Hand-over after my visit to a university's freshwater ecology group. They film fish, water plants and canal walls, and want a small radio-controlled submarine to carry their camera. They put the boats together and look after them themselves, and change them between experiments. Volume: one boat a year.

What they need:
- Fresh water down to 5 m, IP68, in pools and canals, conductivity up to 500 µS/cm. No cable to the bank; the driver stands up to 20 m away.
- Their camera is waterproof and has its own battery: 148 mm long, 64 mm across, 0.3 kg, with a 54 mm foot and a 1/4-20 UNC socket 6 mm deep (ISO 1222). It looks ahead and must keep its aim.
- The boat hangs still beside fish with nothing running, since noise drives them off.
- It comes up on command, far enough to be seen from the bank. It also comes up by itself after a leak, a lost signal or a low battery.
- 0.25 m/s in still water, and turning on the spot.
- One hour at full running, from 12 V on board.
- It fits a crate of 450 x 320 x 380 mm inside and weighs at most 10 kg. It stands upright on a pool floor.
- Starting and stopping without opening it.
- A light ahead, to show which way it points.
- Everything electrical inside can be on the bench within ten minutes.

Money: 1,000 euros a boat for materials and bought parts, without the camera, and nothing spent on tooling.

Our side: a general prototype workshop for metal, plastics and wood, with printers, sheet work, welding and small castings. Outside suppliers do cutting, moulding, plating, springs, gears and circuit boards, and the usual catalogues deliver within days.

---

## What 5 m and 10 kg ask for

Water at 5 m presses with 1000 x 9.81 x 5 = 49 kPa. On a 112 mm closure that is 480 N, inward, so the closures need sealing rather than strength.

A hovering boat weighs what it displaces. The 10 kg limit is therefore a limit of 10 litres, and every litre of empty hull costs a kilogram of ballast.

Someone will lift the boat by its camera, so the camera's screw must carry the whole boat: about 80 N, some 110 mm off the screw's axis. Should that joint give way, 8 kg lands on someone's feet, so the tower has a carrying collar with a grip on either side. A loose strap could be drawn into the propellers; this is PVC plate, 8 mm thick, cemented on just below the tower's flange, which stops it should the cement fail. With the whole 80 N on one grip, its bar bends at (80 x 96/4)/(15 x 8²/6) = 12 MPa, of about 50 that PVC bears. In water the collar weighs 35 g, about as much as five trim washers at 7 g each. The skids are drawn with four fewer; trimming in water settles the fifth. Each collar is loaded with 160 N before its boat is handed over.

## Choosing the hull, the tower and the way to dive

| Choice | Option | At the brief's limits | Result |
|---|---|---|---|
| Main tube | 110 mm drain pipe with a stock tee | a screwed flange leaves about 91 mm; the tray, with syringe and circuit board side by side above the battery, takes 97 mm | too tight |
| | 160 mm pipe | 2.4 litres more, so 10.6 kg | too heavy |
| | 125 mm PVC pressure pipe | 106 mm opening, 8.2 kg | chosen |
| Depth | upright thruster | runs whenever the boat hovers | too noisy |
| | screw-driven piston tank | silent, but cylinder, piston and screw are made for one boat | costs more |
| | 60 ml medical syringe and hose pump | a stopped pump shuts its hose | chosen |
| Surfacing | plain tube, 309 mm long | 30 ml lifts out a 3.5 mm sliver | not seen |
| | tower with a 50 mm dome | 30 ml lifts out about 24 mm of dome | chosen |
| Steering | one propeller and a rudder | no turn on the spot | loses |
| | two propellers, 219 mm apart | one ahead, one astern | chosen |

The hull is thus an inverted T. The camera sits ahead of the tower; on top it would add 79 mm to a height of 326 mm and miss the crate. Two pipe skids carry the boat on the floor and hold weights low down.

Radio decides the hull's material as well. Water of 500 µS/cm takes 0.05/2 x 377/√80 = 1.05 Np/m, or 9 dB/m, at 40 MHz. At 2.4 GHz the water itself takes some 250 dB/m. So the set is a 40 MHz one, with its aerial inside plastic; an aluminium hull would screen it.

## A pipe that opens by hand

The pipe is 125 x 7.4, bored to 118.6 at the ends for true flange seats. That leaves 3.2 mm. Even an endless tube of that wall buckles only at 3000/(4 x 0.84) x (3.2/60.9)³ = 0.13 MPa, against 0.049.

No stock tee has these bores and seats, so hull and tower are turned, mitred and welded. The tower leans 2° aft.

Bow ring, stern cover and tower lid share one M110 x 2 thread and one 108 x 2 O-ring. The ring is soft (50 Shore A) and squeezed by 15%, so that hands can turn the caps.

## Thirty grams either way

The syringe holds 683 mm² x 88 mm = 60 ml and hovers half full. The pump moves about 1 ml a turn, so at 220 rpm half a stroke takes 8 s. A microswitch at each end of the stroke cuts the pump before the piston reaches its stop.

Thirty grams is little. Air trapped in the two thruster brackets, above their side holes, would be 2 x 21 x 8.5 x 58 mm, about 21 ml, so each has an 8 mm vent in its top. Washers of 8 g on rods in the skids set the hover, and sliding steel weights level the boat.

## Torque and force on each axis

| Axis | Needs | Has |
|---|---|---|
| Propellers, direct drive | 0.015 N m at 2,100 rpm, about 2 N of thrust (estimate) | 0.016 N m rated, 0.036 at stall; sintered bush, PTFE thrust washers |
| Pump rotor | 49 kPa x 1 ml / 2π = 0.008 N m, plus squeezing the hose: at 13 N of roller drag, 13 x 15.5 mm = 0.2 N m | 0.2 N m rated, from a planetary gear motor, whose output bearing carries the rotor. That leaves nothing in hand: the drag must be measured before release, and if it is that high the pump needs a lower gear |
| Syringe plunger | the piston's friction; the pump takes the depth's pressure | 68 N outward at 1 bar, 55 N back by suction (estimates) |

The thruster motors are wound for 24 V and run on 12 V. Each loses about 0.6² x 9 = 3.2 W, which leaves through an aluminium mount and a bronze shaft tube. Two dowels at each bracket seat hold the 52 mm propeller central in its 55 mm shroud.

## Materials and processes for a single boat

At one a year nothing earns a mould, so the shapes are those of lathe, mill and bought pipe.

| Pieces | Material | Process and what it asks |
|---|---|---|
| Hull, tower, flanges, caps, pods | PVC | turned; seats and threads on one axis |
| Skid pipes and struts | PVC | turned; struts milled hollow to fit the hull, the fore ones also for glands; bought bends and tees |
| Deck, frames, rails, pylons, shrouds, carrying collar | PVC | milled; mostly flat outlines |
| Domes | acrylic | formed and trimmed; no undercut, and a flat rim |
| Keel plates | mild steel S235 | cut, rolled, painted; one radius each |
| Trim weights | mild steel S235 | turned, zinc plated |
| Brackets | aluminium 6063-T6 | sawn, milled to a channel, drilled, anodised |
| Propeller shafts | stainless steel 316 | turned, journal ground |
| Shaft tubes | phosphor bronze | turned; stepped seats |
| Inlet fittings, pump rotor | brass | turned, milled |
| Pump rollers | acetal | turned |

PVC joins to PVC with solvent cement, so no fixing screw passes through the hull's wall.

The main bought parts are the motors, propellers, syringe, seals, glands, radio, speed controllers and battery. The battery is NiMH, 12 V and 4.5 Ah, 630 g. A lighter one would only be replaced by steel.

## One tray, six plugs

Battery, pump, syringe, radio and boards sit on one tray that slides in from the stern on two runners. Six plugs, one hand-turned union nut and two screws part it from the hull.

Switches, charging socket and aerial share one of the six plugs. A closed cleat, 3.4 mm high inside, would keep that 9.6 mm plug and all its leads in the hull. So the cleat under the hull's crown is open on one side: once the tray is out, the leads slip past its lip and are drawn up into the tower.

Each thruster cable, 4.5 mm thick, runs from a gland in the pod's nose to one on the fore strut, then through the strut and along a rail to its plug.

A latching magnet switch inside the tower wall lies 8 mm from the outer skin. A magnet held outside starts and stops the boat.

## Order of building and service

1. Weld the tower on; cement rails, inlet pad, wall pad, carrying collar and flanges; bed the keel plates in sealant, all but the part that must drop.
2. Build the skids and cement them on; leak-test and paint the shell, with the seats of saddles and camera shoe masked.
3. Build each pod and screw it to its bracket, which is the jig for its saddles.
4. Slide the tray in, join the hose, push on the plugs.
5. Close the caps, cement the camera's shoe on over its screw, fit the camera, trim in water.

For service the stern cover comes off by hand and the tray follows. Switch shelf and magnet switch, on two screws each, then lift out through the tower.

## Check against the brief

The model does not yet have the pod probes and their extra cable cores, or the keel part that drops.

- **5 m, IP68:** the pipe's wall holds by calculation; weld, domes and seals are to be tested.
- **20 m by radio:** to be tested; 5 m of depth alone costs about 45 dB.
- **Camera:** interface met, with 4.5 mm of screw in the 6 mm socket. A rubber ring keeps the aim; its grip is to be tested, and so are the camera's own thread and quick release when the boat is lifted by it.
- **Hanging still, silent:** nothing runs in the hover. There is no depth sensor, so the driver corrects by hand, and each correction runs the pump; how long the boat hangs still in between is to be tested.
- **Coming up on command:** about 24 mm of dome by calculation; whether that is seen from the bank is to be tested.
- **Coming up by itself:** missed for now. Three leak probes and the board are there, but the controller's program is still to be written. From the hover the syringe can offset only 30 ml of leaked water, and the pods have no probe. Before release the program must be written, each pod needs a smaller probe than these and two more cores in its cable, and part of the keel must drop on the board's command; how much steel, and how its release is sealed, is still open. So is the pod probe: only 1.6 mm is free beside the motor, its leads must pass the foam ring, and the board's dry reading changes with five probes.
- **0.25 m/s:** to be tested. About 0.045 m² of front at a drag coefficient of 1 needs 1.4 N, against an estimated 4 N.
- **Turning on the spot:** to be tested.
- **One hour, 12 V:** met by calculation for the battery; 4.5 Ah at 2 A is 2.25 h. That the motors bear an hour's heat isn't shown yet.
- **Crate:** met, 381 x 280 x 326 mm.
- **10 kg:** met by calculation, 8.2 kg.
- **Standing upright:** met, on two skids 207 mm apart.
- **Closed start and stop:** provided by the magnet switch; to be tested.
- **Light:** ten LEDs behind the bow dome; visibility to be tested.
- **Bench in ten minutes:** missed in part. The tray comes out whole, then both switches and the charging socket through the tower. The time for all of it is to be tested, and no boat leaves us until it is within ten minutes. The leak probes stay with the hull, and so do the thruster motors in their pods; whether they may is a question for the group.
- **1,000 euros, no tooling:** not costed; a priced parts list, with the forming of the domes in it, is due before release. Pipe, drain fittings, the syringe and stock motors serve it.

Still open: the thruster motors have only 7% of torque in hand, over a need that is itself an estimate. Each motor's current and temperature must be measured through an hour at full throttle in water; a motor above its rating needs a propeller of finer pitch.

Trade-offs I accept: the boat must be trimmed to within a washer. Charging takes over ten hours at 0.45 A, with lid and stern cover off for air.

design.py (build123d, millimetres) builds the pieces and their assembly, and ends with product, the parts list, where each made piece names the folder of its shop programs. Its other words: bodies: what moves as one, the first standing still; joins: how the copies of a body hold; joints: a tree, each at 0 in the pose drawn; holds_by: the pair that keeps a setting, or hand, or load; stops: copies that meet at the end of a range; followers: pushed along until they touch; cables: drawn only; order: each copy with the way it comes from, and how far; show: about six seconds of the product at work; comes_out: pulls right out; yearly: how many are made in a year; spec: the ratings, loads, sizes and flows of such a product; drives: what moves each axis; balances: it walks, flies, swims or balances. Part 1 of 4:

FILE: design.py
"""Radio-controlled camera submarine of PVC pipe: two shrouded thrusters, ballast by syringe and peristaltic pump.

Hull places are measured from where the tower's axis meets the hull's: x aft, y to starboard, z up.
"""
import functools
import math
from collections import namedtuple

from build123d import *


BASE = (Align.CENTER, Align.CENTER, Align.MIN)
TOP = (Align.CENTER, Align.CENTER, Align.MAX)
SIDES = (-1, 1)  # port, starboard


def sin(degrees):
    return math.sin(math.radians(degrees))


def cos(degrees):
    return math.cos(math.radians(degrees))


# ---------------------------------------------------------------- fits and screws
BOND = 0.15  # play of a cemented seat, on the diameter
PRESS = 0.03  # interference of pins and bushes
LEAD_IN = 0.5  # chamfer on seats and spigots
PITCH = {2: 0.4, 2.5: 0.45, 3: 0.5, 4: 0.7, 6: 1}  # ISO metric coarse
CLEAR = {2.5: 2.9, 3: 3.4, 6: 6.6}  # ISO 273 medium
CAP_HEAD = {2: (3.8, 2, 1.5), 2.5: (4.5, 2.5, 2), 3: (5.5, 3, 2.5)}  # across, high, key
NUT = {3: (5.5, 2.4), 4: (7, 3.2), 6: (10, 5.2)}  # ISO 4032: across flats, high
SINK_D = 6.72  # head of an ISO 10642 M3
SET_SCREW_L = 4
O_RING_CORD = 2
O_RING_GROOVE_W, O_RING_GROOVE_H = 2.7, 1.6  # squeezes the cord by 20%

# ---------------------------------------------------------------- pressure hull
PIPE_D, PIPE_WALL = 125, 7.4  # PVC pressure pipe 125 x 7.4
PIPE_BORE = 118.6  # bored from it, so that the flanges' seats are true
SPIGOT_D = PIPE_BORE - BOND
NECK_D, NECK_X, NECK_TOP = 120, (-83, 64), 82  # no moulded tee is sold in these sizes: two turned pipes are mitred and welded
SHOULDER = (PIPE_D - NECK_D) / 2
NECK_BORE, NECK_BORE_X, NECK_BORE_TOP = 112, (-99, 82), 90
BOW_X, STERN_X, TOWER_TOP = -166, 143, 174  # the three sealing faces
TOWER_LEAN = 2
MITRE = (90 - TOWER_LEAN) / 2  # the aft face of the mitre to either axis; its fore face is square to that
BLEND_R, BLEND_SPAN, BLEND_FEATHER = 15, 75, 0.1  # the tee's swept fore crotch is faired with filler, so many degrees to each side
FLANGE_D, FLANGE_RIM, FLANGE_SLEEVE_D, FLANGE_HEAD = 134, 6, 129, 13
FLANGE_LAP, FLANGE_BORE, FLANGE_THREAD_END = 14, 106, 20
SEAM, COVER_T, COVER_BORE = 1.6, 9, 100  # bow ring and stern cover are screw caps, with the lid's thread and seal
COVER_RIBS, RIB_D, RIB_PROUD, RIB_BLEND = 16, 4, 1.8, 2.2  # grip ribs round their rims
STERN_BOSS_D, STERN_BOSS_H = 68, 4
BOW_DOME_D, BOW_DOME_T, BOW_DOME_SKIRT = 106, 3, -6
BOW_DOME_RIM_D = 116  # bonded into the ring's face, where the water presses it onto its seat
LID_D, LID_T, COLLAR_D, COLLAR_H = 135, 6.5, 72, 20
LID_THREAD, LID_PITCH, LID_SPIGOT, LID_BORE, COLLAR_BORE = 110, 2, 18, 98, 46  # M110 x 2
LID_LAND_D, LID_SEAL_D, LID_RELIEF_D, LID_RELIEF_W = 122, 112, 106, 4  # lid and caps stop on their land and seal by an O-ring in the bore
LID_GROOVE_H = 1.7  # squeezes a greased ring of 50 Shore A by 15%: about 1.6 N m to turn and 5 N m to break out
SPANNER_HOLE, SPANNER_DEPTH, SPANNER_SPAN = 5, 4, 100  # for a pin spanner, should the lid stick
SEAL_NECK, SEAL_LAND, SEAL_GROOVE_AT, SEAL_PLAY = 5.5, 6, 1.3, 0.2  # neck and bore for the O-ring of the lid and of each cap
TOWER_DOME_D, TOWER_DOME_T, TOWER_DOME_SKIRT = 50, 2, 7
TOWER_DOME_RIM_D, DOME_DRAFT = 60, 3
LEDGE_DEPTH, LEDGE_T, LEDGE_BORE = 25, 8, 88  # carries the switch shelf
CARRY_Z, CARRY_T, CARRY_SIZE, CARRY_CORNER = 152, 8, (124, 230), 12  # carrying collar round the tower; the flange above is its stop
CARRY_HOLE, CARRY_HOLE_Y = (96, 30), 85  # room for a hand on either side
KEEL_X, KEEL_L, KEEL_SPAN = -152, 244, 68  # span in degrees
KEEL_T, KEEL_BED = 5, 0.1
KEEL_R = PIPE_D / 2 + KEEL_BED

# ---------------------------------------------------------------- camera
CAMERA_X, CAMERA_Z = -65, 125  # middle of its rear face
CAMERA_BODY = [(64, 0), (64, 37), (62, 37), (60.5, 60), (57, 90), (53, 116)]  # diameter, distance from the rear
CAMERA_CHEEK = [(31, 52), (26, 68), (20, 89), (12, 107), (0, 114), (-13, 109), (-23, 98), (-31, 88)]  # edge of the grip: height, distance
CAMERA_ROOM = 48  # more than its radius
CAMERA_BARREL = [(56, 48), (50, 127)]
CAMERA_BUTTONS, CAMERA_BUTTON_D, CAMERA_EYE_AT = (66, 76, 86), 7, 107
HOOD_D, HOOD_BORE, HOOD_L, HOOD_RAKE = 49, 42, 17, 10
HOOD_MOUNT = [(HOOD_BORE, -4), (47, -4), (47, -2), (45, -2), (45, 0)]  # its rim in the barrel
LENS_D, LENS_T = 43, 3
SHOE_X, SHOE_TOP = -120, 78
SHOE_PLATE, SHOE_PLATE_X = (75, 40, 7.5), -3
SHOE_BASE, SHOE_BASE_X, SHOE_CORNER = (54, 36), 1, 6
SHOE_SCREW, SHOE_PITCH, SHOE_STUD, SHOE_THREAD = 6.35, 1.27, 4.5, 7  # 1/4-20 UNC tripod screw, as far proud as ISO 1222 has it
SHOE_GRIP, WHEEL_D, WHEEL_T, WHEEL_BOSS, WHEEL_ROOM = 8.5, 44, 5, (12, 0.5), 45  # its knurled wheel is captive between shoe and hull
GRIP_D, GRIP_BORE, GRIP_T, GRIP_SEAT = 28, 20, 2, (29, 1.6)  # rubber ring, squeezed by 20%, that keeps the camera's heading
FOOT = [(33, 0), (33, 3), (54, 3), (54, 10), (44, 10), (28, 15)]  # diameter, height
FOOT_THREAD = 6
RELEASE_STUD = [(10, 2), (16, 4)]  # side and depth of the square neck and head that hold the camera in its foot

# ---------------------------------------------------------------- skids
SKID_D, SKID_BORE = 43, 39  # 40 mm waste pipe to BS 5255
SOCKET_D, SOCKET_DEPTH = 48, 25
STRUT_SPIGOT_D, STRUT_LAP = SKID_BORE - BOND, 8  # enters the bore of the bend or the tee
STRUT_REACH, STRUT_SLOPE = 125, 34  # from the skid's axis to the hull's
SKID_Y, SKID_Z = STRUT_REACH * cos(STRUT_SLOPE), -STRUT_REACH * sin(STRUT_SLOPE)
AXIS_Z = SOCKET_D / 2 - SKID_Z  # the hull's axis above the floor
FORE_STRUT_X, AFT_STRUT_X = -112.5, 96
ELBOW_D, ELBOW_R, ELBOW_L, ELBOW_BRANCH = 46, 25, 62, 33
SKID_TEE_D, SKID_TEE_L, SKID_TEE_NECK, SKID_TEE_CONE, SKID_TEE_BRANCH = 44, 107, 44, 1.5, 28
SKID_PIPE_X = FORE_STRUT_X + ELBOW_L - SOCKET_DEPTH
SKID_PIPE_L = AFT_STRUT_X - SKID_TEE_L / 2 + SOCKET_DEPTH - SKID_PIPE_X
COPE_R = PIPE_D / 2 + 0.05
STRUT_END = STRUT_REACH - 58.5  # the horns of the cope
SLEEVE_HOLE, SLEEVE_BORE, SLEEVE_L, SLEEVE_AT = 25, 20, 12, 58  # pilots each strut in the hull
STRUT_GLAND_AT, STRUT_FLAT, STRUT_FLAT_L = 48.5, 19.5, 19
TAIL_RIM, TAIL_THREAD_END, TAIL_BORE = 3.5, 16, 39.6  # threaded insert in the tee's aft socket
CAP_D, CAP_T, CAP_FLUTES, CAP_FLUTE_D, CAP_FLUTE_DEPTH = 47, 7, 12, 6, 1.5
CAP_DISH_D, CAP_DISH = 34, 1.5
CAP_THREAD, FINE_PITCH, CAP_SPIGOT = 39, 1.5, 14  # M39 x 1.5
CAP_SEAL_D, CAP_ROD_THREAD = 40, 13
RELIEF_W, RELIEF_H = 3, 1.2  # run-out of the fine threads
TRIM_ROD_L, TRIM_ROD_IN = 220, 12
TRIM_D, TRIM_L, TRIM_COUNT, TRIM_X = 37, 21, 3, -40.5  # weights slide along the rod to level the boat
TRIM_WASHER, TRIM_WASHERS = (30, 6.4, 1.5), {-1: 6, 1: 2}  # 8 g each: their number sets the hover and takes out the list

# ---------------------------------------------------------------- thrusters
BRACKET_X, BRACKET_OUT, BRACKET_UP = -4, 6, 41  # middle of its top; out and up from the skid's axis
BRACKET_L, BRACKET_W, BRACKET_H, BRACKET_T = 92, 25, 26.5, 2
BRACKET_INNER_H = 19.5
BRACKET_HOLE, BRACKET_HOLES, BRACKET_HOLE_PITCH, BRACKET_HOLE_DOWN = 5, 4, 17.5, 13
BRACKET_SCREW_SPAN, BRACKET_SCREW_DOWN = 70, 18
BRACKET_SEAT_SPAN = 30  # pylon ahead, shroud foot behind
BRACKET_VENT = 8  # in its top between the two seats: lets the air out of the channel, which the saddles close at both ends
SEAT_SCREWS, SEAT_DOWELS = [(3, 6), (-3, -6)], [(-3, 6.5), (3, -6.5)]  # at each seat two dowels keep the propeller in the middle of its shroud
SEAT_DOWEL_D, SEAT_DOWEL_L, SEAT_DOWEL_HOLE, SEAT_DOWEL_DEPTH = 3, 8, 3.03, 7.5
SADDLE_T, SADDLE_TOE, SADDLE_THREAD = 12, 15, 6.8
PYLON_H, PYLON_T, PYLON_FOOT, PYLON_NECK, PYLON_BLEND, BAND_D = 38, 14, 22, 28, 5, 45
PYLON_THREAD = 11
POD_Y, POD_Z = SKID_Y + BRACKET_OUT, SKID_Z + BRACKET_UP + PYLON_H
POD_D, POD_NOSE_X, POD_TAIL_X, POD_EDGE = 48, -55, 19, 2.5
PYLON_X = BRACKET_X - BRACKET_SEAT_SPAN / 2
POD_GAP, POD_STEP_D, POD_SEAL_D = 2, 42, 40  # the grooves on both sides of the band
POD_BORE, POD_END_WALL, NOSE_WALL, POD_THREAD = 31, 5, 3, 38  # M38 x 1.5
POD_THREAD_L, POD_GROOVE_AT = 10, 16.5
NOSE_BOSS_D, NOSE_BOSS_H = 18, 4
POD_X = POD_NOSE_X + NOSE_WALL  # front of the pod's body
POD_L = POD_TAIL_X - POD_X
NOSE_L = PYLON_X - PYLON_T / 2 - POD_GAP - POD_NOSE_X
SHROUD_X, SHROUD_L, SHROUD_D, SHROUD_BORE, SHROUD_PAD_W = 35, 36, 59, 55, 14
SHROUD_RIM_D, SHROUD_RIM_L = 60.5, 5  # the bead round its outlet
SHROUD_INLET, SHROUD_SCREWS = 1, (12, 28)  # chamfer; screws, from its front
STRIP_AHEAD, STRIP_L, STRIP_W, STRIP_T, STRIP_CORNER = 8, 67, 22, 3, 3
STRIP_X = BRACKET_X + BRACKET_SEAT_SPAN / 2
GLAND_D, GLAND_THREAD_L, GLAND_AF, GLAND_H, THRUSTER_CABLE_D = 12, 7, 15, 21, 4.5  # M12 x 1.5
MOTOR_D, MOTOR_L, MOTOR_END_CAP = 27.7, 47, 5.5  # 395 can
MOTOR_BOSS_D, MOTOR_BOSS_H, MOTOR_SCREW_SPAN, MOTOR_TAB_SPAN, MOTOR_TAB_L = 10, 2, 16, 18, 5
MOTOR_SHAFT_D, MOTOR_SHAFT_L = 2.3, 10
PAD_D, PAD_BORE, PAD_T, PAD_FITTED = 30.5, 20.5, 8, 5.8  # foam ring that keeps the motor on its seat, squeezed by 28%
MOTOR_X = POD_X + PAD_FITTED + MOTOR_L
MOUNT_L = POD_TAIL_X - POD_END_WALL - MOTOR_X
MOUNT_FLOOR, MOUNT_BORE, MOUNT_KEY_HOLE, MOUNT_SHORT = 2.5, 22, 3.4, 0.5  # it seats on the tube's flange only
DOWEL_D, DOWEL_L, DOWEL_HOLE, DOWEL_IN, DOWEL_SLOT = 2, 6, 2.05, 3.5, 2.2  # keeps the mount from turning
TUBE_D, TUBE_L = 12, 16
TUBE_FLANGE_D, TUBE_FLANGE_T, TUBE_NECK_D = 24, 4, 16
TUBE_RECESS_D, TUBE_RECESS, TUBE_LIP, TUBE_LIP_BORE = 13, 6.5, 0.8, 6  # the coupling turns in the recess
TUBE_X = MOTOR_X + MOUNT_L - TUBE_FLANGE_T
BUSH_D, BUSH_L, BUSH_AT = 8, 4, TUBE_RECESS + TUBE_LIP  # bush and seal are each pressed onto a shoulder of their own
SEAL_D, SEAL_W, SEAL_AT = 10, 4, BUSH_AT + BUSH_L + 0.3  # a pressure seal: the water presses it onto its shoulder
SEAL_OVERSIZE, SEAL_HEEL, SEAL_LIP_D, SEAL_LIP_T = 0.1, 1.5, 4.9, 0.5
WASHER_D, WASHER_BORE, WASHER_T, END_PLAY = 12, 5.2, 0.5, 0.2
COUPLING_D, COUPLING_L, COUPLING_SOCKET, COUPLING_SCREWS = 10, 12.5, 5, (3.3, 9.8)
COUPLING_X = TUBE_X + TUBE_RECESS - WASHER_T - COUPLING_L
SHAFT_D, SHAFT_PLAY, SHAFT_L, SHAFT_FLAT = 5, 0.03, 44, 2
SHAFT_END_D, SHAFT_END_FLAT, SHAFT_THREAD, SHAFT_THREAD_L = 4.2, 1.6, 4, 16  # the collar's seat and the M4 end pass the seal's lips untouched
SHAFT_CONE = 1.1  # 20 degrees: opens the lips onto the journal
SHAFT_X = COUPLING_X + COUPLING_L - COUPLING_SOCKET
JOURNAL_L = TUBE_X + TUBE_L - SHAFT_X
THRUST_COLLAR_D, THRUST_COLLAR_L, THRUST_COLLAR_RIM, THRUST_COLLAR_SCREW = 9, 6.5, 1.2, 3.9
THRUST_COLLAR_X = TUBE_X + TUBE_L + END_PLAY + WASHER_T
PROP_X, PROP_D, PROP_PITCH, PROP_BLADES = 44, 52, 28, 3
PROP_HUB_D, PROP_HUB_L, PROP_THREAD = 10, 20, 12
PROP_SECTIONS = [(3, 8, 2), (10, 15, 1.7), (16, 19, 1.3), (22, 15, 1), (PROP_D / 2 - 0.3, 6, 0.7)]  # radius, chord, thickness

# ---------------------------------------------------------------- tray
DECK_TOP, DECK_T, DECK_W = 2, 6, 96
NOSE_W, NOSE_TAPER = 82, 20  # the tray's nose is narrower than the rails' gap, and leads the deck into their grooves
FRAME_D, FORE_FRAME_D, FRAME_T, FRAME_GROOVE = FLANGE_BORE - 0.6, COVER_BORE - 4, 6, 1.5
FORE_FRAME_X, AFT_FRAME_X = -154, 85  # their front faces
FRAME_SCREW_SPAN, FRAME_THREAD = 74, 8.5  # the fore frame comes off with the lamp
DECK_X = (FORE_FRAME_X + FRAME_T - FRAME_GROOVE, AFT_FRAME_X + FRAME_GROOVE)
RAIL_Y, RAIL_Z, RAIL_L, RAIL_PLAY = 44, (-18, 14), 165, 0.3
RAIL_X = AFT_FRAME_X - RAIL_L / 2
FUNNEL, FUNNEL_L = 4.5, 16  # the deck's groove flares by this much up and down
PEG_HOLE, PEG_SPAN, PEG_IN = 5, 105, 4  # two cemented pegs place each rail in the hull
PEG_L = (NECK_D - NECK_BORE) / 2 + PEG_IN
RUNNER_X, RUNNER_Y, RUNNER_T, RUNNER_RAMP = (-135, -60), 36.5, 4, (11, 8)  # they ride in the stern flange, and carry the deck at the height of the grooves
RUNNER_H = math.sqrt((FRAME_D / 2) ** 2 - (RUNNER_Y + RUNNER_T / 2) ** 2) + DECK_TOP - DECK_T
CABLE_GROOVE, CABLE_GROOVE_Z = (4.6, 6.5), -13.5  # the leads of thruster and skid probe stay in their rail when the tray is drawn
FORE_NOTCH, AFT_NOTCH = (36, -9), (40, -21, -8)  # inner edge and heights of the notches that pass these leads
CROWN_NOTCH_W, CROWN_NOTCH_Z = 14, 41.5  # passes the tower's leads and their plug
CLEAT, CLEAT_X, CLEAT_SLOT = (26, 50, 12), 67, (11, 52.5)  # keeps those leads above the tray: width, underside, length; slot's width and floor
CLEAT_LIP = (2, 0.8)  # width and height of the lip on its open side, past which the leads slip out once the tray is drawn
# All that stays in the hull is plugged to the tray's aft frame, behind the stern cover: body, keyed nose, length, pins, their thickness
Plug = namedtuple("Plug", "body nose length pins pin_d")
THRUSTER_PLUG, THRUSTER_PLUG_AT = Plug((10.2, 5.2), (8.6, 3.8), 12, [(-2.5, 0), (2.5, 0)], 2.4), (22, -33)  # XT30
TOWER_PLUG, TOWER_PLUG_AT = Plug((9.6, 9.6), (8, 8), 12, [(2.1, -2.1), (-2.1, 2.1), (2.1, 2.1), (-2.1, -2.1)], 2.2), (-18, 39)
LEAK_PLUG = Plug((6.4, 4.6), (5, 3.2), 9, [(-1, 0), (1, 0)], 1.2)
SKID_PLUG_AT, BILGE_PLUG_AT = (34, -28), (17, -43)  # each probe has its own plug, beside the one notch that its leads pass
PLUG_NOSE_L, PLUG_CUP_L, PLUG_CORNER = 6, 2.5, 1.6
RAIL_SCREW, RAIL_THREAD = (48, 10), 8
LIMBER_W, LIMBER_TOP, NOTCH_CORNER = 18, -43, 2.5  # lets the frames pass the water inlet
FINGER_HOLE, FINGER_Z = 20, -22
PROBE, BILGE_PROBE_X, SKID_PROBE_X = (12, 5, 3), 90, -68  # a leak probe lies on the floor of the hull and of each skid, clear of tray and weights
WIRE_SLOT, WIRE_SLOT_AT = (30, 10), (45, 37.5)
BATTERY = (144, 54, 34)  # ten NiMH cells 4/3 A
BATTERY_X = FORE_FRAME_X + FRAME_T + 0.5 + BATTERY[0] / 2
BATTERY_TABS, BATTERY_TAB_L = {"plus": (19, 7), "minus": (8, -6)}, 7  # on its aft end
TAB, RECEPTACLE, RECEPTACLE_GRIP = (4.8, 0.8), (19, 7.5, 4), 6.5  # push-on tabs 4.8 x 0.8 to DIN 46244, and their insulated receptacles
STOP, STOP_CORNER = (20, 24, 12), 3  # the battery is shut in between the fore frame and this block
STOP_AT = (BATTERY_X + (BATTERY[0] + STOP[0]) / 2 + 0.5, -9)
FUSE, FUSE_AT = (24, 12, 15), (28, -18)  # across the deck, out of the way of both receptacles
EAR_W, EAR_T, SEAT_PLAY = 8, 2, 0.3  # fuse holder and magnet switch are each screwed down by two ears, with their case in a seat
FUSE_SCREW_SPAN, FUSE_SUNK, FUSE_CORNER = 34, 1.2, 2
STRAP_X, STRAP_W, STRAP_T, STRAP_SLOT = (-118, -14), 16, 1.5, (21, 4)
CONTROLLER, CONTROLLER_AT = (35, 25, 10), (65, 14.5)
RECEIVER, RECEIVER_AT = (42, 22, 14), (-85, 32)
BOARD, BOARD_AT, BOARD_HOLES, BOARD_HOLE, SPACER_H = (64, 38, 1.6), (-16, 24), (56, 30), 3.2, 6
BOARD_CORNER, BOARD_WASHER = 2, (7, 3.2, 1)
BOARD_PLUGS = {"supply": (-14, 12.5), "port": (1, 14), "starboard": (13, 14), "pump": (27, 5), "radio": (-27.5, 0),
               "lamp": (-18, -15), "leak": (3, -15), "ends": (15.5, -14.6)}
LAMP_D, LAMP_PROUD, LAMPS, LAMP_PCD, LAMP_HOLE = 66, 12.5, 10, 48, 6.5
LAMP_SPIGOT_D, LAMP_SPIGOT_L, LAMP_RECESS_D, LAMP_RECESS = 62, 3, 58, 4.5
LAMP_BOARD_D, LAMP_SCREW_SPAN, LAMP_THREAD, LAMP_PLUG_AT, LAMP_PIN_ROOM = 57, 28, 7.5, (0, 11), 2.5
LED_LEAD_PITCH, LED_LEAD_HOLE = 2.54, 0.9
SHELF_D, SHELF_T, SHELF_SCREW_SPAN = 104, 3, 97
SHELF_HOLE, SHELF_SOCKET_AT, SHELF_AERIAL_AT = 12.2, (0, -28), (-19, 0)
VENT_D, VENT_PCD, VENTS = 16, 62, 4  # the battery is charged with lid and stern cover off, so that air passes through the hull
SOCKET_NECK, AERIAL_L, AERIAL_BELOW = 8, 50, 6
TOGGLE_CASE, TOGGLE_BUSH, TOGGLE_PIVOT, TOGGLE_LEVER, TOGGLE_TILT = (29, 17.5, 20), 12, 7.8, 17.5, 13
TOGGLE_TAB_PITCH, TOGGLE_TAB_L = 9.5, 8
MAGNET_SWITCH, MAGNET_SWITCH_Z = (13, 30, 5), 123  # on the tower's port wall: a magnet held outside starts and stops the closed boat
MAGNET_SCREW_SPAN, WALL_PAD = 23, (34, 16, 8)  # its pad keeps the screws out of the tower's wall: width, height, thickness
WALL_PAD_FACE, WALL_PAD_SEAT = PIPE_BORE / 2 - WALL_PAD[2], MAGNET_SWITCH[2] - EAR_T + SEAT_PLAY

# ---------------------------------------------------------------- ballast pump and syringe
HOSE_D, HOSE_BORE, HOSE_BEND, HOSE_PINCH = 7, 4, 12, 2.5  # the rollers close the hose to 83% of its two walls
PUMP_Y, PUMP_Z, PUMP_TILT = 18, 17, 15  # its mouth faces to port and a little down
PUMP_X = AFT_FRAME_X + FRAME_T
PUMP_D, PUMP_L, PUMP_FLOOR, TRACK_D = 54, 22, 4, 38  # about 1 ml a turn
PUMP_SPIGOT_D, PUMP_SPIGOT_L, PUMP_PCD, PUMP_THREAD, PUMP_COVER_T = 34, 3, 45, 8, 3
PUMP_SLOT_W, PUMP_KEY_HOLE, PUMP_SHAFT_HOLE = 6, 3.5, 8  # the slots grip the hose
HOSE_STOP_D, HOSE_STOP_L, HOSE_STOP_AT = 11, 3, 18  # a collar on each leg of the hose bears on the pump's mouth, and takes the rollers' drag of 13 N
MOUTH_WEB, MOUTH_CORNER, MOUTH_FLOOR = 17, 2, HOSE_STOP_D / 2 + 0.2  # the collars' seats: web between them, and their floor under the hose's middle
ROTOR_D, ROTOR_T, ROTOR_AT, ROTOR_ROOM = 30, 6, 5, 31
ROLLER_D, ROLLER_L, ROLLER_PLAY, ROLLERS, PIN_D, PIN_L = 12, 10, 0.4, 3, 4, 16
ROLLER_R = (TRACK_D - ROLLER_D) / 2 - HOSE_PINCH
HOSE_R = (TRACK_D - HOSE_D) / 2
HOSE_AT = ROTOR_AT + ROTOR_T + ROLLER_PLAY + ROLLER_L / 2
HOSE_REACH, HOSE_SWING, HOSE_RISER = 33, 39, 28.5  # from the pump's axis to the corners of its upper and lower leg; depth at which it stands over the inlet
HOSE_WAY = 16  # passes the Luer adaptor with hose and clip through the aft frame
BARB_STEM_D, BARB_STEM_L, BARB_D, BARB_L, BARB_BORE = 4.4, 6, 5.2, 4, 2.8  # at both ends of the hose
GEARBOX_D, GEARBOX_L, GEAR_MOTOR_L, GEARBOX_BOSS_D, GEARBOX_BOSS_H, GEARBOX_PCD = 28, 27, 38, 16, 2, 22
GEAR_SHAFT_D, GEAR_SHAFT_L, GEAR_SHAFT_FLAT, GEAR_FLAT_L, GEARBOX_THREAD = 6, 16, 2.5, 12, 5
INLET_X = PUMP_X + HOSE_AT
INLET_THREAD, INLET_PITCH, INLET_L, INLET_NECK = 10, 1, 15.5, 2.5  # bulkhead fitting M10 x 1, drawn onto its seal from outside with 1.5 N m
INLET_HEAD_D, INLET_HEAD_AF, INLET_HEAD_T = 20, 17, 4
INLET_HOLE, INLET_SPOT_D, INLET_SPOT = 10.2, 17, 0.7
INLET_SEAL, INLET_SEAL_LIP = (16, 12.6, 1.5), (10.7, 0.22)  # bonded seal M10: its ring; its lip's bore and how far the lip stands out
INLET_NUT, INLET_PAD, INLET_PAD_FLOOR = (14, 3), (16, 22, 4.5), 2  # the pad gives the nut a flat seat in the round hull, and keeps it from turning
UNION_D, UNION_GRIP, UNION_FLANGE = 15, 5, 1.5  # the knurled nut that parts the hose from the hull by hand
UNION_SPIGOT_D, UNION_SPIGOT_L, UNION_PLAY, UNION_COLLAR_D, UNION_COLLAR_L, UNION_NECK_L = 6.2, 5, 0.1, 8.6, 3, 2  # the hose's tail
UNION_RING, UNION_GROOVE_D, UNION_GROOVE_W, UNION_GROOVE_AT = (6.5, 1), 4.6, 1.3, 2  # its O-ring is squeezed by 20%
UNION_Z = INLET_SPOT - PIPE_D / 2 - INLET_SEAL[2] + INLET_L  # where the tail seats on the nipple
LUER_D, LUER_TAPER, LUER_GRIP, LUER_BORE = 3.95, 0.06, 6, 2.4  # Luer lock to ISO 80369-7: tip, cone and how far it enters
LUER_THREAD, LUER_PITCH, LUER_COLLAR_D, LUER_COLLAR_AT = 7.8, 2.5, 10.5, 2.1
ADAPTOR_L, ADAPTOR_AF = 11, 9  # from its mouth to the hose
SYRINGE_X = 80  # tip of the nozzle
SYRINGE_Y = PUMP_Y - HOSE_R * sin(PUMP_TILT) - HOSE_REACH * cos(PUMP_TILT)
SYRINGE_Z = PUMP_Z + HOSE_R * cos(PUMP_TILT) - HOSE_REACH * sin(PUMP_TILT)
SYRINGE_D, SYRINGE_BORE, SYRINGE_L, NOZZLE_L, SYRINGE_CONE = 32, 29.5, 119, 10, 5
SYRINGE_FLANGE, PISTON_L, PLUNGER_L, PLUNGER_RIB, THUMB_D, THUMB_T = (34, 48, 2), 10, 120, 20, 28, 2
STROKE, FILL = 88, 44  # 60 ml; the boat hovers half full
PISTON_AT = NOZZLE_L + SYRINGE_CONE + 1  # the piston's shoulder when empty
HOLDER_X, HOLDER_T, HOLDER_WALL, HOLDER_PLAY = (-30, 48, -103, -80), 8, 3, 0.2  # two for the syringe, two for the guide
GUIDE_BORE, GUIDE_L, GUIDE_SLOT = 28.3, 96, (10, 6)  # the thumb plate runs in this tube, and so meets both switches true
FLANGE_SLOT_L = 18  # keeps the barrel from sliding and turning
HOLDER_FOOT, HOLDER_BLEND, HOLDER_SCREW_SPAN = 33, 5, 26
SUNK_SCREW_L, SUNK_THREAD = 12, 7  # screws that come up through the deck
SWITCH_CASE, SWITCH_BELOW, SWITCH_PITCH = (19.8, 10.2, 6.4), 2.9, 9.5
SWITCH_HINGE, SWITCH_REACH, SWITCH_LIFT, SWITCH_RISE, SWITCH_ROLLER = (-8.6, 7.6), 16, 12.5, 3.4, 4.8
SWITCH_TABS, SWITCH_TAB_L = (-8, 0.8, 8), 7.5
SWITCH_PRESSED = (7.2, 14.4)  # top of the roller, midway between switching and its stop
EMPTY_X = SYRINGE_X - PISTON_AT - PLUNGER_L + THUMB_T / 2  # the thumb plate when empty
POST_X = (EMPTY_X - SWITCH_PRESSED[0], EMPTY_X - STROKE + SWITCH_PRESSED[0])
POST_Y = SYRINGE_Y + THUMB_D / 2 + SWITCH_PRESSED[1]
POST = (18, 8, SYRINGE_Z - DECK_TOP - SWITCH_CASE[2] / 2)
POST_THREAD, POST_SHIFT = 6.4, 2.4  # slots in the deck set each switch to the thumb plate

# ---------------------------------------------------------------- wiring
MAIN_WIRE, MOTOR_WIRE, SIGNAL_WIRE, RADIO_LEAD = 2.2, 1.6, 1.2, 1.3  # 0.75, 0.5 and 0.25 mm2; flat lead of three cores
WIRE_BEND = 3.4  # radius, in diameters
BIGHT_D, AERIAL_COIL_D = 84, 104
PLUG_PITCH = {"supply": 3.96, "power": 2.5, "signal": 2}  # JST VH, XH and PH


# ================================================================ features
def half_section(*corners):
    """Half section of a round piece from (diameter, z) corners. A third number chamfers that corner, or rounds it if negative."""
    with BuildSketch(Plane.XZ) as section:
        Polygon(*[(d / 2, z) for d, z, *_ in corners], align=None)
        for d, z, edge in (c for c in corners if len(c) == 3):
            corner = section.vertices().sort_by_distance((d / 2, z, 0))[0]
            chamfer(corner, edge) if edge > 0 else fillet(corner, -edge)
    return section.sketch


def ring_section(d, bore, length, edge=LEAD_IN):
    """Half section of a plain ring that stands on z = 0, its outer edges broken."""
    return half_section((bore, 0), (d, 0, edge), (d, length, edge), (bore, length))


def drilled_depth(d, thread):
    """A blind hole is drilled three pitches past its thread."""
    return thread + 3 * PITCH[d]


@functools.cache
def tapped(d, thread):
    """The room of a blind tapped hole, down from z = 0."""
    with BuildPart() as hole:
        Cylinder(d / 2, thread, align=TOP)
        Cylinder((d - PITCH[d]) / 2, drilled_depth(d, thread), align=TOP)
    return hole.part


@functools.cache
def countersunk(depth, shift=0):
    """The room of a countersunk M3 screw, down from z = 0; with a shift, a slot along y."""
    half = half_section((0, 0), (SINK_D, 0), (CLEAR[3], (CLEAR[3] - SINK_D) / 2), (CLEAR[3], -depth), (0, -depth))
    with BuildPart() as hole:
        revolve(half.moved(Pos(0, shift / 2)), Axis((0, shift / 2, 0), (0, 0, 1)), 180 if shift else 360)
        if shift:
            extrude(half, shift / 2, both=True)
            add(hole.part, rotation=(0, 0, 180))
    return hole.part


def sealed_spigot(seal_d, groove_h, thread, relief_d, relief_w, length, edge):
    """Corners of a screwed plug, from its tip to its shoulder at z = 0: thread, run-out, and neck with the O-ring's groove."""
    neck, groove, low = seal_d - SEAL_PLAY, seal_d - 2 * groove_h, -SEAL_GROOVE_AT - O_RING_GROOVE_W
    return [(thread, -length, edge), (thread, -SEAL_NECK - relief_w), (relief_d, -SEAL_NECK - relief_w), (relief_d, -SEAL_NECK), (neck, -SEAL_NECK),
            (neck, low), (groove, low), (groove, -SEAL_GROOVE_AT), (neck, -SEAL_GROOVE_AT), (neck, 0)]


def lid_spigot(bore):
    """Corners of the spigot and the land that lid, bow ring and stern cover have in common."""
    return [(bore, -LID_SPIGOT, LEAD_IN), *sealed_spigot(LID_SEAL_D, LID_GROOVE_H, LID_THREAD, LID_RELIEF_D, LID_RELIEF_W, LID_SPIGOT, 1.5), (LID_LAND_D, 0), (LID_LAND_D, SEAM)]


def lid_socket(thread_end):
    """Corners of a flange's mouth, from the floor of the thread's relief outward."""
    relief = LID_THREAD + 1
    return [(relief, -thread_end - LID_RELIEF_W), (relief, -thread_end), (LID_THREAD, -thread_end), (LID_THREAD, -SEAL_LAND), (LID_SEAL_D, -SEAL_LAND), (LID_SEAL_D, 0, 0.8)]


def hose_barb(start):
    """Corners of a stem and its barb, from the shoulder that the hose meets to the bore at the tip."""
    barb = start + BARB_STEM_L
    return [(BARB_STEM_D, start), (BARB_STEM_D, barb), (BARB_D, barb), (BARB_D, barb + 0.5), (HOSE_BORE, barb + BARB_L), (BARB_BORE, barb + BARB_L)]


def facing(origin, way):
    """A place at origin whose z points along way."""
    return Location(Plane(origin, z_dir=way))


def ring_of(d, count, start=0):
    """Evenly spaced points on a circle."""
    return [(d / 2 * cos(start + 360 * k / count), d / 2 * sin(start + 360 * k / count)) for k in range(count)]


def ribbed_rim():
    """Rim of the bow ring and of the stern cover."""
    with BuildSketch(Plane.XY.offset(SEAM)) as rim:
        Circle(FLANGE_D / 2)
        with PolarLocations(FLANGE_D / 2 + RIB_PROUD - RIB_D / 2, COVER_RIBS):
            Circle(RIB_D / 2)
        fillet([v for v in rim.vertices() if abs(math.hypot(v.X, v.Y) - FLANGE_D / 2) < 0.01], RIB_BLEND)
        Circle(LID_LAND_D / 2, mode=Mode.SUBTRACT)
    return rim.sketch


def dome_section(d, wall, rim_d, skirt):
    """Half section of a formed dome that stands on its flat rim; its centre lies skirt above the rim's underside."""
    with BuildSketch(Plane.XZ) as section:
        for r, floor, blend, mode in ((d / 2, wall, 0.5, Mode.ADD), (d / 2 - wall, 0, wall + 0.5, Mode.SUBTRACT)):
            with BuildSketch(mode=mode) as skin:
                with BuildLine():
                    if skirt > 0:
                        top = (r * cos(DOME_DRAFT), skirt + r * sin(DOME_DRAFT))
                        foot = (top[0] + (top[1] - floor) * sin(DOME_DRAFT) / cos(DOME_DRAFT), floor)
                        Line(top, foot)
                    else:
                        top = foot = (math.sqrt(r * r - (floor - skirt) ** 2), floor)
                    RadiusArc((0, skirt + r), top, r)
                    Polyline(foot, (rim_d / 2, floor), (rim_d / 2, -1), (0, -1), (0, skirt + r))
                make_face()
                fillet(skin.vertices().sort_by_distance((*foot, 0))[0], blend)
    return section.sketch


# ================================================================ pressure hull
def hull_tube_section():
    bow, stern = BOW_X + FLANGE_HEAD, STERN_X - FLANGE_HEAD
    return half_section((PIPE_BORE, bow, LEAD_IN), (PIPE_D, bow), (PIPE_D, NECK_X[0] - SHOULDER), (NECK_D, NECK_X[0]), (NECK_D, NECK_X[1]), (PIPE_D, NECK_X[1] + SHOULDER),
                        (PIPE_D, stern), (PIPE_BORE, stern, LEAD_IN), (PIPE_BORE, NECK_BORE_X[1]), (NECK_BORE, NECK_BORE_X[1], 1), (NECK_BORE, NECK_BORE_X[0], 1), (PIPE_BORE, NECK_BORE_X[0]))


def tower_pipe_section():
    top = TOWER_TOP - FLANGE_HEAD
    return half_section((NECK_BORE, 0), (NECK_D, 0), (NECK_D, NECK_TOP), (PIPE_D, NECK_TOP + SHOULDER), (PIPE_D, top), (PIPE_BORE, top, LEAD_IN),
                        (PIPE_BORE, NECK_BORE_TOP), (NECK_BORE, NECK_BORE_TOP))


# mouth and outward direction of the hull tube's holes
STRUT_HOLES = [(Vector(0, 0, x) + way * PIPE_D / 2, way) for x in (FORE_STRUT_X, AFT_STRUT_X) for side in SIDES for way in [Vector(side * cos(STRUT_SLOPE), -sin(STRUT_SLOPE), 0)]]
PEG_HOLES = [(Vector(side * NECK_D / 2, 0, RAIL_X + end * PEG_SPAN / 2), Vector(side, 0, 0)) for side in SIDES for end in SIDES]


def make_hull_tube():
    """The whole length of the hull, so that the holes of struts and rails are in line; z points aft and y up."""
    with BuildPart() as tube:
        revolve(hull_tube_section(), Axis.Z)
        with Locations(Rot(-MITRE, 0, 0)):
            Box(2 * PIPE_D, PIPE_D, PIPE_D, align=(Align.CENTER, Align.MIN, Align.MIN), mode=Mode.SUBTRACT)
        with Locations(*[facing(*hole) for hole in STRUT_HOLES]):
            Hole(SLEEVE_HOLE / 2, SLEEVE_L)
        with Locations(*[facing(*hole) for hole in PEG_HOLES]):
            Hole(PEG_HOLE / 2, PEG_L)
        with Locations(facing((0, -PIPE_D / 2, INLET_X), (0, -1, 0))):
            CounterBoreHole(INLET_HOLE / 2, INLET_SPOT_D / 2, INLET_SPOT, PIPE_WALL)  # water inlet
    return tube.part


def make_tower_pipe():
    with BuildPart() as pipe:
        revolve(tower_pipe_section(), Axis.Z)
        with Locations(Rot(0, MITRE, 0)):
            Box(2 * TOWER_TOP, 2 * PIPE_D, 2 * TOWER_TOP, align=(Align.MAX, Align.CENTER, Align.MIN), mode=Mode.INTERSECT)
    return pipe.part


def make_tower_blend():
    """What a ball leaves as it rolls along the fore crotch; the origin is where the two axes meet."""
    reach, deep, axes = NECK_D / 2 + BLEND_R - BLEND_FEATHER, BLEND_R + PIPE_WALL, (Vector(-1, 0, 0), Vector(sin(TOWER_LEAN), 0, cos(TOWER_LEAN)))
    with BuildPart() as blend:
        for angle in range(-BLEND_SPAN, BLEND_SPAN + 1, 15):
            ball = Vector(-sin(MITRE) / cos(MITRE) * cos(angle), sin(angle), cos(angle)) * reach
            to_hull, to_tower = [(axis * ball.dot(axis) - ball).normalized() for axis in axes]
            half = to_hull.get_angle(to_tower) / 2
            with BuildSketch(Plane(ball, to_hull + to_tower, to_hull.cross(to_tower))):
                Polygon((0, 0), (deep * cos(half), -deep * sin(half)), (deep / cos(half), 0), (deep * cos(half), deep * sin(half)), align=None)
                Circle(BLEND_R, mode=Mode.SUBTRACT)
        loft()
        with Locations(*[Plane((0, 0, 0), (0, 1, 0), axis) for axis in axes]):
            Cylinder(NECK_D / 2, 2 * PIPE_D, mode=Mode.SUBTRACT)
    return blend.part


def flange_outside(lap):
    """Rim, sleeve and spigot of a flange, down from its sealing face."""
    return [(FLANGE_D, 0, LEAD_IN), (FLANGE_D, -FLANGE_RIM, 1), (FLANGE_SLEEVE_D, -FLANGE_RIM), (FLANGE_SLEEVE_D, -FLANGE_HEAD, 1),
            (SPIGOT_D, -FLANGE_HEAD), (SPIGOT_D, -FLANGE_HEAD - lap, 1)]


def make_hull_flange():
    with BuildPart() as flange:
        revolve(half_section(*lid_socket(FLANGE_THREAD_END), *flange_outside(FLANGE_LAP), (FLANGE_BORE, -FLANGE_HEAD - FLANGE_LAP, LEAD_IN),
                             (FLANGE_BORE, -FLANGE_THREAD_END - LID_RELIEF_W, 1)), Axis.Z)
    return flange.part


def make_tower_flange():
    bottom = -LEDGE_DEPTH - LEDGE_T
    with BuildPart() as flange:
        revolve(half_section(*lid_socket(LEDGE_DEPTH - LID_RELIEF_W), *flange_outside(-bottom - FLANGE_HEAD), (LEDGE_BORE, bottom, LEAD_IN), (LEDGE_BORE, -LEDGE_DEPTH)), Axis.Z)
        with Locations((0, 0, -LEDGE_DEPTH)), PolarLocations(SHELF_SCREW_SPAN / 2, 2):
            Cylinder(3 / 2, LEDGE_T, align=TOP, mode=Mode.SUBTRACT)  # M3 for the shelf
    return flange.part


def make_carrying_collar():
    """Its two grips lie to port and to starboard of the tower."""
    with BuildPart() as collar:
        with BuildSketch():
            Circle(FLANGE_D / 2)
            RectangleRounded(*CARRY_SIZE, CARRY_CORNER)
            with GridLocations(0, 2 * CARRY_HOLE_Y, 1, 2):
                RectangleRounded(*CARRY_HOLE, CARRY_CORNER, mode=Mode.SUBTRACT)
            Circle((PIPE_D + BOND) / 2, mode=Mode.SUBTRACT)
        extrude(amount=CARRY_T)
    return collar.part


def make_bow_ring():
    top, seat = SEAM + COVER_T, BOW_DOME_RIM_D + 2 * BOND
    with BuildPart() as ring:
        revolve(half_section(*lid_spigot(COVER_BORE), (LID_LAND_D, top), (seat, top, LEAD_IN), (seat, top - BOW_DOME_T), (COVER_BORE, top - BOW_DOME_T)), Axis.Z)
        extrude(ribbed_rim(), COVER_T)
    return ring.part


def make_stern_cover():
    top = SEAM + COVER_T
    with BuildPart() as cover:
        revolve(half_section((0, 0), (COVER_BORE, 0), *lid_spigot(COVER_BORE), (LID_LAND_D, top), (STERN_BOSS_D, top), (STERN_BOSS_D, top + STERN_BOSS_H, -1.5), (0, top + STERN_BOSS_H)), Axis.Z)
        extrude(ribbed_rim(), COVER_T)
    return cover.part


def make_tower_lid():
    top, seat = SEAM + LID_T + COLLAR_H, TOWER_DOME_RIM_D + 2 * BOND
    with BuildPart() as lid:
        revolve(half_section((LID_BORE, 0), *lid_spigot(LID_BORE), (LID_D, SEAM, LEAD_IN), (LID_D, SEAM + LID_T, -1.5), (COLLAR_D, SEAM + LID_T),
                             (COLLAR_D, top, -2), (seat, top), (seat, top - TOWER_DOME_T), (COLLAR_BORE, top - TOWER_DOME_T), (COLLAR_BORE, 0, LEAD_IN)), Axis.Z)
        with Locations((0, 0, SEAM + LID_T)), PolarLocations(SPANNER_SPAN / 2, 2):
            Cylinder(SPANNER_HOLE / 2, SPANNER_DEPTH, align=TOP, mode=Mode.SUBTRACT)
    return lid.part


def make_bow_dome():
    with BuildPart() as dome:
        revolve(dome_section(BOW_DOME_D, BOW_DOME_T, BOW_DOME_RIM_D, BOW_DOME_SKIRT), Axis.Z)
    return dome.part


def make_tower_dome():
    with BuildPart() as dome:
        revolve(dome_section(TOWER_DOME_D, TOWER_DOME_T, TOWER_DOME_RIM_D, TOWER_DOME_SKIRT), Axis.Z)
    return dome.part


def keel_plate(radius):
    """A ballast plate rolled to the hull, with the origin on its hollow face. Steel stands for lead"""
    with BuildPart() as plate:
        with BuildSketch(Plane.XZ):
            Polygon((0, 0), (KEEL_L, 0), (KEEL_L, -KEEL_T), (0, -KEEL_T), align=None)
        revolve(axis=Axis((0, 0, radius), (1, 0, 0)), revolution_arc=KEEL_SPAN)
    return plate.part


def make_inner_keel_plate():
    return keel_plate(KEEL_R)


def make_outer_keel_plate():
    return keel_plate(KEEL_R + KEEL_T + KEEL_BED)


def make_inlet_nipple():
    """Its head bears on the bonded seal at z = 0, and the hose's tail plugs into its inner end."""
    floor = INLET_L - UNION_SPIGOT_L - 0.5
    with BuildPart() as nipple:
        revolve(half_section((BARB_BORE, -INLET_HEAD_T), (INLET_HEAD_D, -INLET_HEAD_T, 1), (INLET_HEAD_D, 0), (INLET_THREAD, 0), (INLET_THREAD, INLET_L, LEAD_IN),
                             (UNION_SPIGOT_D, INLET_L, LEAD_IN), (UNION_SPIGOT_D, floor), (BARB_BORE, floor)), Axis.Z)
        Box(INLET_HEAD_D, INLET_HEAD_AF, 2 * INLET_L, mode=Mode.INTERSECT)
    return nipple.part


def make_inlet_pad():
    """The origin is on the hull's axis; z points aft and y up."""
    (long, wide, high), bottom = INLET_PAD, -PIPE_BORE / 2
    with BuildPart() as pad:
        with BuildSketch():
            Circle((PIPE_BORE - BOND) / 2)
            with Locations((0, bottom)):
                Rectangle(wide, high, align=(Align.CENTER, Align.MIN), mode=Mode.INTERSECT)
            with Locations((0, bottom + INLET_PAD_FLOOR)):
                Rectangle(INLET_NUT[0] + 0.2, high, align=(Align.CENTER, Align.MIN), mode=Mode.SUBTRACT)
        extrude(amount=long / 2, both=True)
        with Locations(facing((0, bottom + high, 0), (0, 1, 0))):
            Hole(INLET_HOLE / 2, high)
    return pad.part

def make_inlet_seal_lip():
    (_, web, thick), (bore, proud) = INLET_SEAL, INLET_SEAL_LIP
    crest = [bore + (web - bore) * share for share in (0.25, 0.5)]
    with BuildPart() as lip:
        revolve(half_section((bore, 0.3 * thick), *[(d, -proud) for d in crest], (web, 0), (web, thick), *[(d, thick + proud) for d in reversed(crest)], (bore, 0.7 * thick)), Axis.Z)
    return lip.part


def make_hose_tail():
    """Its collar seats on the nipple at z = 0."""
    spigot, low, shoulder = UNION_SPIGOT_D - UNION_PLAY, -UNION_GROOVE_AT - UNION_GROOVE_W, UNION_COLLAR_L + UNION_NECK_L
    with BuildPart() as tail:
        revolve(half_section((BARB_BORE, -UNION_SPIGOT_L), (spigot, -UNION_SPIGOT_L, LEAD_IN), (spigot, low), (UNION_GROOVE_D, low), (UNION_GROOVE_D, -UNION_GROOVE_AT),
                             (spigot, -UNION_GROOVE_AT), (spigot, 0), (UNION_COLLAR_D, 0), (UNION_COLLAR_D, UNION_COLLAR_L), (spigot, UNION_COLLAR_L), (spigot, shoulder),
                             *hose_barb(shoulder)), Axis.Z)
    return tail.part


def make_union_nut():
    core, floor = INLET_THREAD - INLET_PITCH, UNION_GRIP + UNION_COLLAR_L
    bore, run_out, top = UNION_SPIGOT_D + UNION_PLAY, floor - 1.5 * INLET_PITCH, floor + UNION_FLANGE
    with BuildPart() as nut:
        revolve(half_section((INLET_THREAD, 0), (UNION_D, 0, LEAD_IN), (UNION_D, top, LEAD_IN), (bore, top), (bore, floor), (core, floor), (core, run_out), (INLET_THREAD, run_out)), Axis.Z)
    return nut.part


# ================================================================ camera
def camera_barrel_section():
    return half_section((0, CAMERA_BARREL[0][1]), *CAMERA_BARREL, (0, CAMERA_BARREL[1][1]))


def release_stud():
    (neck, shoulder), (head, depth) = RELEASE_STUD
    with BuildPart() as stud:
        Box(neck, neck, shoulder, align=TOP)
        with Locations((0, 0, -shoulder)):
            Box(head, head, depth - shoulder, align=TOP)
    return stud.part


def make_camera_body():
    under = SHOE_TOP + FOOT[-1][1] - CAMERA_Z
    with BuildPart() as body:
        revolve(half_section((0, 0), (*CAMERA_BODY[0], -2.5), (*CAMERA_BODY[1], 0.8), *CAMERA_BODY[2:], (0, CAMERA_BODY[-1][1])), Axis.Z)
        with BuildSketch(Plane.YZ):
            with BuildLine():
                Spline(*CAMERA_CHEEK)
                Polyline(CAMERA_CHEEK[-1], (-CAMERA_ROOM, CAMERA_CHEEK[-1][1]), (-CAMERA_ROOM, -1), (CAMERA_ROOM, -1), (CAMERA_ROOM, CAMERA_CHEEK[0][1]), CAMERA_CHEEK[0])
            make_face()
        extrude(amount=CAMERA_ROOM, both=True, mode=Mode.INTERSECT)
        seat = Location((0, under, CAMERA_X - SHOE_X), (-90, 0, 0))
        with Locations(seat):
            Cylinder(FOOT[-1][0] / 2, FOOT[-1][1] / 2, align=BASE)  # quick release
            add(release_stud())
        revolve(camera_barrel_section(), Axis.Z, mode=Mode.SUBTRACT)
    return body.part


def make_camera_barrel():
    (rear_d, rear), (front_d, front) = CAMERA_BARREL
    radius = lambda at: (rear_d + (front_d - rear_d) * (at - rear) / (front - rear)) / 2
    with BuildPart() as barrel:
        revolve(camera_barrel_section(), Axis.Z)
        with Locations(*[facing((0, radius(at), at), (0, 1, 0)) for at in CAMERA_BUTTONS[1:]], facing((0, -radius(CAMERA_EYE_AT), CAMERA_EYE_AT), (0, -1, 0))):
            Cylinder(CAMERA_BUTTON_D / 2, 5)  # buttons, and the stud for a lanyard
        revolve(half_section(*HOOD_MOUNT, (HOOD_BORE, 0)).moved(Pos(0, 0, front)), Axis.Z, mode=Mode.SUBTRACT)
    return barrel.part


def make_camera_hood():
    with BuildPart() as hood:
        revolve(half_section(*HOOD_MOUNT, (HOOD_D + 1, 0), (HOOD_D - 2, 2 * HOOD_L), (HOOD_BORE, 2 * HOOD_L)), Axis.Z)
        Cylinder(LENS_D / 2, LENS_T, align=BASE, mode=Mode.SUBTRACT)
        split(bisect_by=Plane((0, 0, HOOD_L), z_dir=(0, -sin(HOOD_RAKE), cos(HOOD_RAKE))), keep=Keep.BOTTOM)
    return hood.part


def make_camera_lens():
    with BuildPart() as lens:
        Cylinder(LENS_D / 2, LENS_T, align=BASE)
    return lens.part


def make_camera_foot():
    with BuildPart() as foot:
        revolve(half_section((0, 0), *FOOT[:2], (*FOOT[2], 1), (*FOOT[3], 1), *FOOT[4:], (0, FOOT[-1][1])), Axis.Z)
        Cylinder(SHOE_SCREW / 2, FOOT_THREAD, align=BASE, mode=Mode.SUBTRACT)
        with Locations((0, 0, FOOT[-1][1])):
            add(release_stud(), mode=Mode.SUBTRACT)
    return foot.part


def make_camera_shoe():
    with BuildPart() as shoe:
        with BuildSketch(), Locations((SHOE_PLATE_X, 0)):
            RectangleRounded(*SHOE_PLATE[:2], SHOE_CORNER)
        extrude(amount=-SHOE_PLATE[2])
        with BuildSketch(), Locations((SHOE_BASE_X, 0)):
            RectangleRounded(*SHOE_BASE, SHOE_CORNER)
        extrude(amount=-SHOE_TOP / 2)
        with Locations((0, 0, -SHOE_TOP)):
            Cylinder(COPE_R, SHOE_PLATE[0], rotation=(0, 90, 0), mode=Mode.SUBTRACT)
        CounterBoreHole(CLEAR[6] / 2, GRIP_SEAT[0] / 2, GRIP_SEAT[1], SHOE_GRIP)
        with Locations((0, 0, -SHOE_GRIP)):
            Cylinder(WHEEL_ROOM / 2, SHOE_TOP / 2, align=TOP, mode=Mode.SUBTRACT)
    return shoe.part


def make_camera_screw():
    """It turns while the camera is held on its heading; the boss bears on the shoe at z = 0."""
    (boss_d, boss_h), tip = WHEEL_BOSS, SHOE_GRIP + SHOE_STUD
    with BuildPart() as screw:
        revolve(half_section((0, -boss_h - WHEEL_T), (WHEEL_D, -boss_h - WHEEL_T, LEAD_IN), (WHEEL_D, -boss_h, LEAD_IN), (boss_d, -boss_h), (boss_d, 0),
                             (SHOE_SCREW, 0), (SHOE_SCREW, tip, 0.8), (0, tip)), Axis.Z)
    return screw.part


def make_camera_pad():
    with BuildPart() as pad:
        with BuildSketch():
            Circle(GRIP_D / 2)
            Circle(GRIP_BORE / 2, mode=Mode.SUBTRACT)
        extrude(amount=GRIP_T)
    return pad.part


# ================================================================ skids
def make_skid_elbow():
    with BuildPart() as elbow:
        with BuildSketch(Plane.XY.offset(ELBOW_R)):
            Circle(ELBOW_D / 2)
            Circle(SKID_BORE / 2, mode=Mode.SUBTRACT)
        revolve(axis=Axis((ELBOW_R, 0, ELBOW_R), (0, -1, 0)), revolution_arc=90)
        socket = half_section((SKID_BORE, ELBOW_R), (ELBOW_D, ELBOW_R), (SOCKET_D, ELBOW_R + SKID_TEE_CONE), (SOCKET_D, ELBOW_L, LEAD_IN), (SKID_D + BOND, ELBOW_L, LEAD_IN),
                              (SKID_D + BOND, ELBOW_L - SOCKET_DEPTH), (SKID_BORE, ELBOW_L - SOCKET_DEPTH))
        revolve(socket.rotate(Axis.Y, 90), Axis.X)
        revolve(half_section((SKID_BORE, ELBOW_R), (ELBOW_D, ELBOW_R), (SKID_D, ELBOW_R + SKID_TEE_CONE), (SKID_D, ELBOW_BRANCH), (SKID_BORE, ELBOW_BRANCH)), Axis.Z)
    return elbow.part


def make_skid_tee():
    end, neck = SKID_TEE_L / 2, SKID_TEE_NECK / 2
    outside = [(SKID_TEE_D, neck), (SOCKET_D, neck + SKID_TEE_CONE), (SOCKET_D, end, LEAD_IN), (0, end)]
    inside = [(SKID_BORE, end - SOCKET_DEPTH), (SKID_D + BOND, end - SOCKET_DEPTH), (SKID_D + BOND, end - LEAD_IN), (SKID_D + BOND + 2 * LEAD_IN, end), (0, end)]
    with BuildPart() as tee:
        for half, branch_d, mode in ((outside, SKID_D, Mode.ADD), (inside, SKID_BORE, Mode.SUBTRACT)):
            revolve(half_section(*[(d, -x, *edge) for d, x, *edge in reversed(half)], *half).rotate(Axis.Y, 90), Axis.X, mode=mode)
            Cylinder(branch_d / 2, SKID_TEE_BRANCH, align=BASE, mode=mode)
    return tee.part


def make_skid_pipe():
    with BuildPart() as pipe:
        revolve(ring_section(SKID_D, SKID_BORE, SKID_PIPE_L), Axis.Z)
    return pipe.part


def strut_section(start):
    """A strut before it is coped, with the shoulder that seats on its fitting at z = 0; start is that shoulder's distance from the skid's axis."""
    length = STRUT_END - start
    return half_section((SLEEVE_HOLE, -STRUT_LAP, LEAD_IN), (STRUT_SPIGOT_D, -STRUT_LAP, LEAD_IN), (STRUT_SPIGOT_D, 0), (SKID_D, 0, LEAD_IN), (SKID_D, length), (SLEEVE_HOLE, length))


def make_aft_strut():
    with BuildPart() as strut:
        revolve(strut_section(SKID_TEE_BRANCH), Axis.Z)
        with Locations((0, 0, STRUT_REACH - SKID_TEE_BRANCH)):
            Cylinder(COPE_R, 2 * SKID_D, rotation=(0, 90, 0), mode=Mode.SUBTRACT)
    return strut.part


def make_fore_strut():
    with BuildPart() as strut:
        revolve(strut_section(ELBOW_BRANCH), Axis.Z)
        with Locations((0, 0, STRUT_REACH - ELBOW_BRANCH)):
            Cylinder(COPE_R, 2 * SKID_D, rotation=(0, 90, 0), mode=Mode.SUBTRACT)
        with Locations(facing((0, STRUT_FLAT, STRUT_GLAND_AT - ELBOW_BRANCH), (0, 1, 0))):
            Cylinder(STRUT_FLAT_L / 2, SKID_D, align=BASE, mode=Mode.SUBTRACT)  # spot face and thread for the gland
            Cylinder(GLAND_D / 2, STRUT_FLAT, align=TOP, mode=Mode.SUBTRACT)
    return strut.part


def make_strut_sleeve():
    with BuildPart() as sleeve:
        revolve(ring_section(SLEEVE_HOLE - BOND, SLEEVE_BORE, SLEEVE_L), Axis.Z)
    return sleeve.part


def make_skid_tail():
    """The face that the cap seats on lies at z = 0."""
    end = -TAIL_RIM - SOCKET_DEPTH + 0.5
    with BuildPart() as tail:
        revolve(half_section((TAIL_BORE, end), (SKID_D, end, LEAD_IN), (SKID_D, -TAIL_RIM), (SOCKET_D, -TAIL_RIM), (SOCKET_D, 0, LEAD_IN), (CAP_SEAL_D, 0, 0.8), (CAP_SEAL_D, -SEAL_LAND),
                             (CAP_THREAD, -SEAL_LAND), (CAP_THREAD, -TAIL_THREAD_END), (TAIL_BORE, -TAIL_THREAD_END)), Axis.Z)
    return tail.part
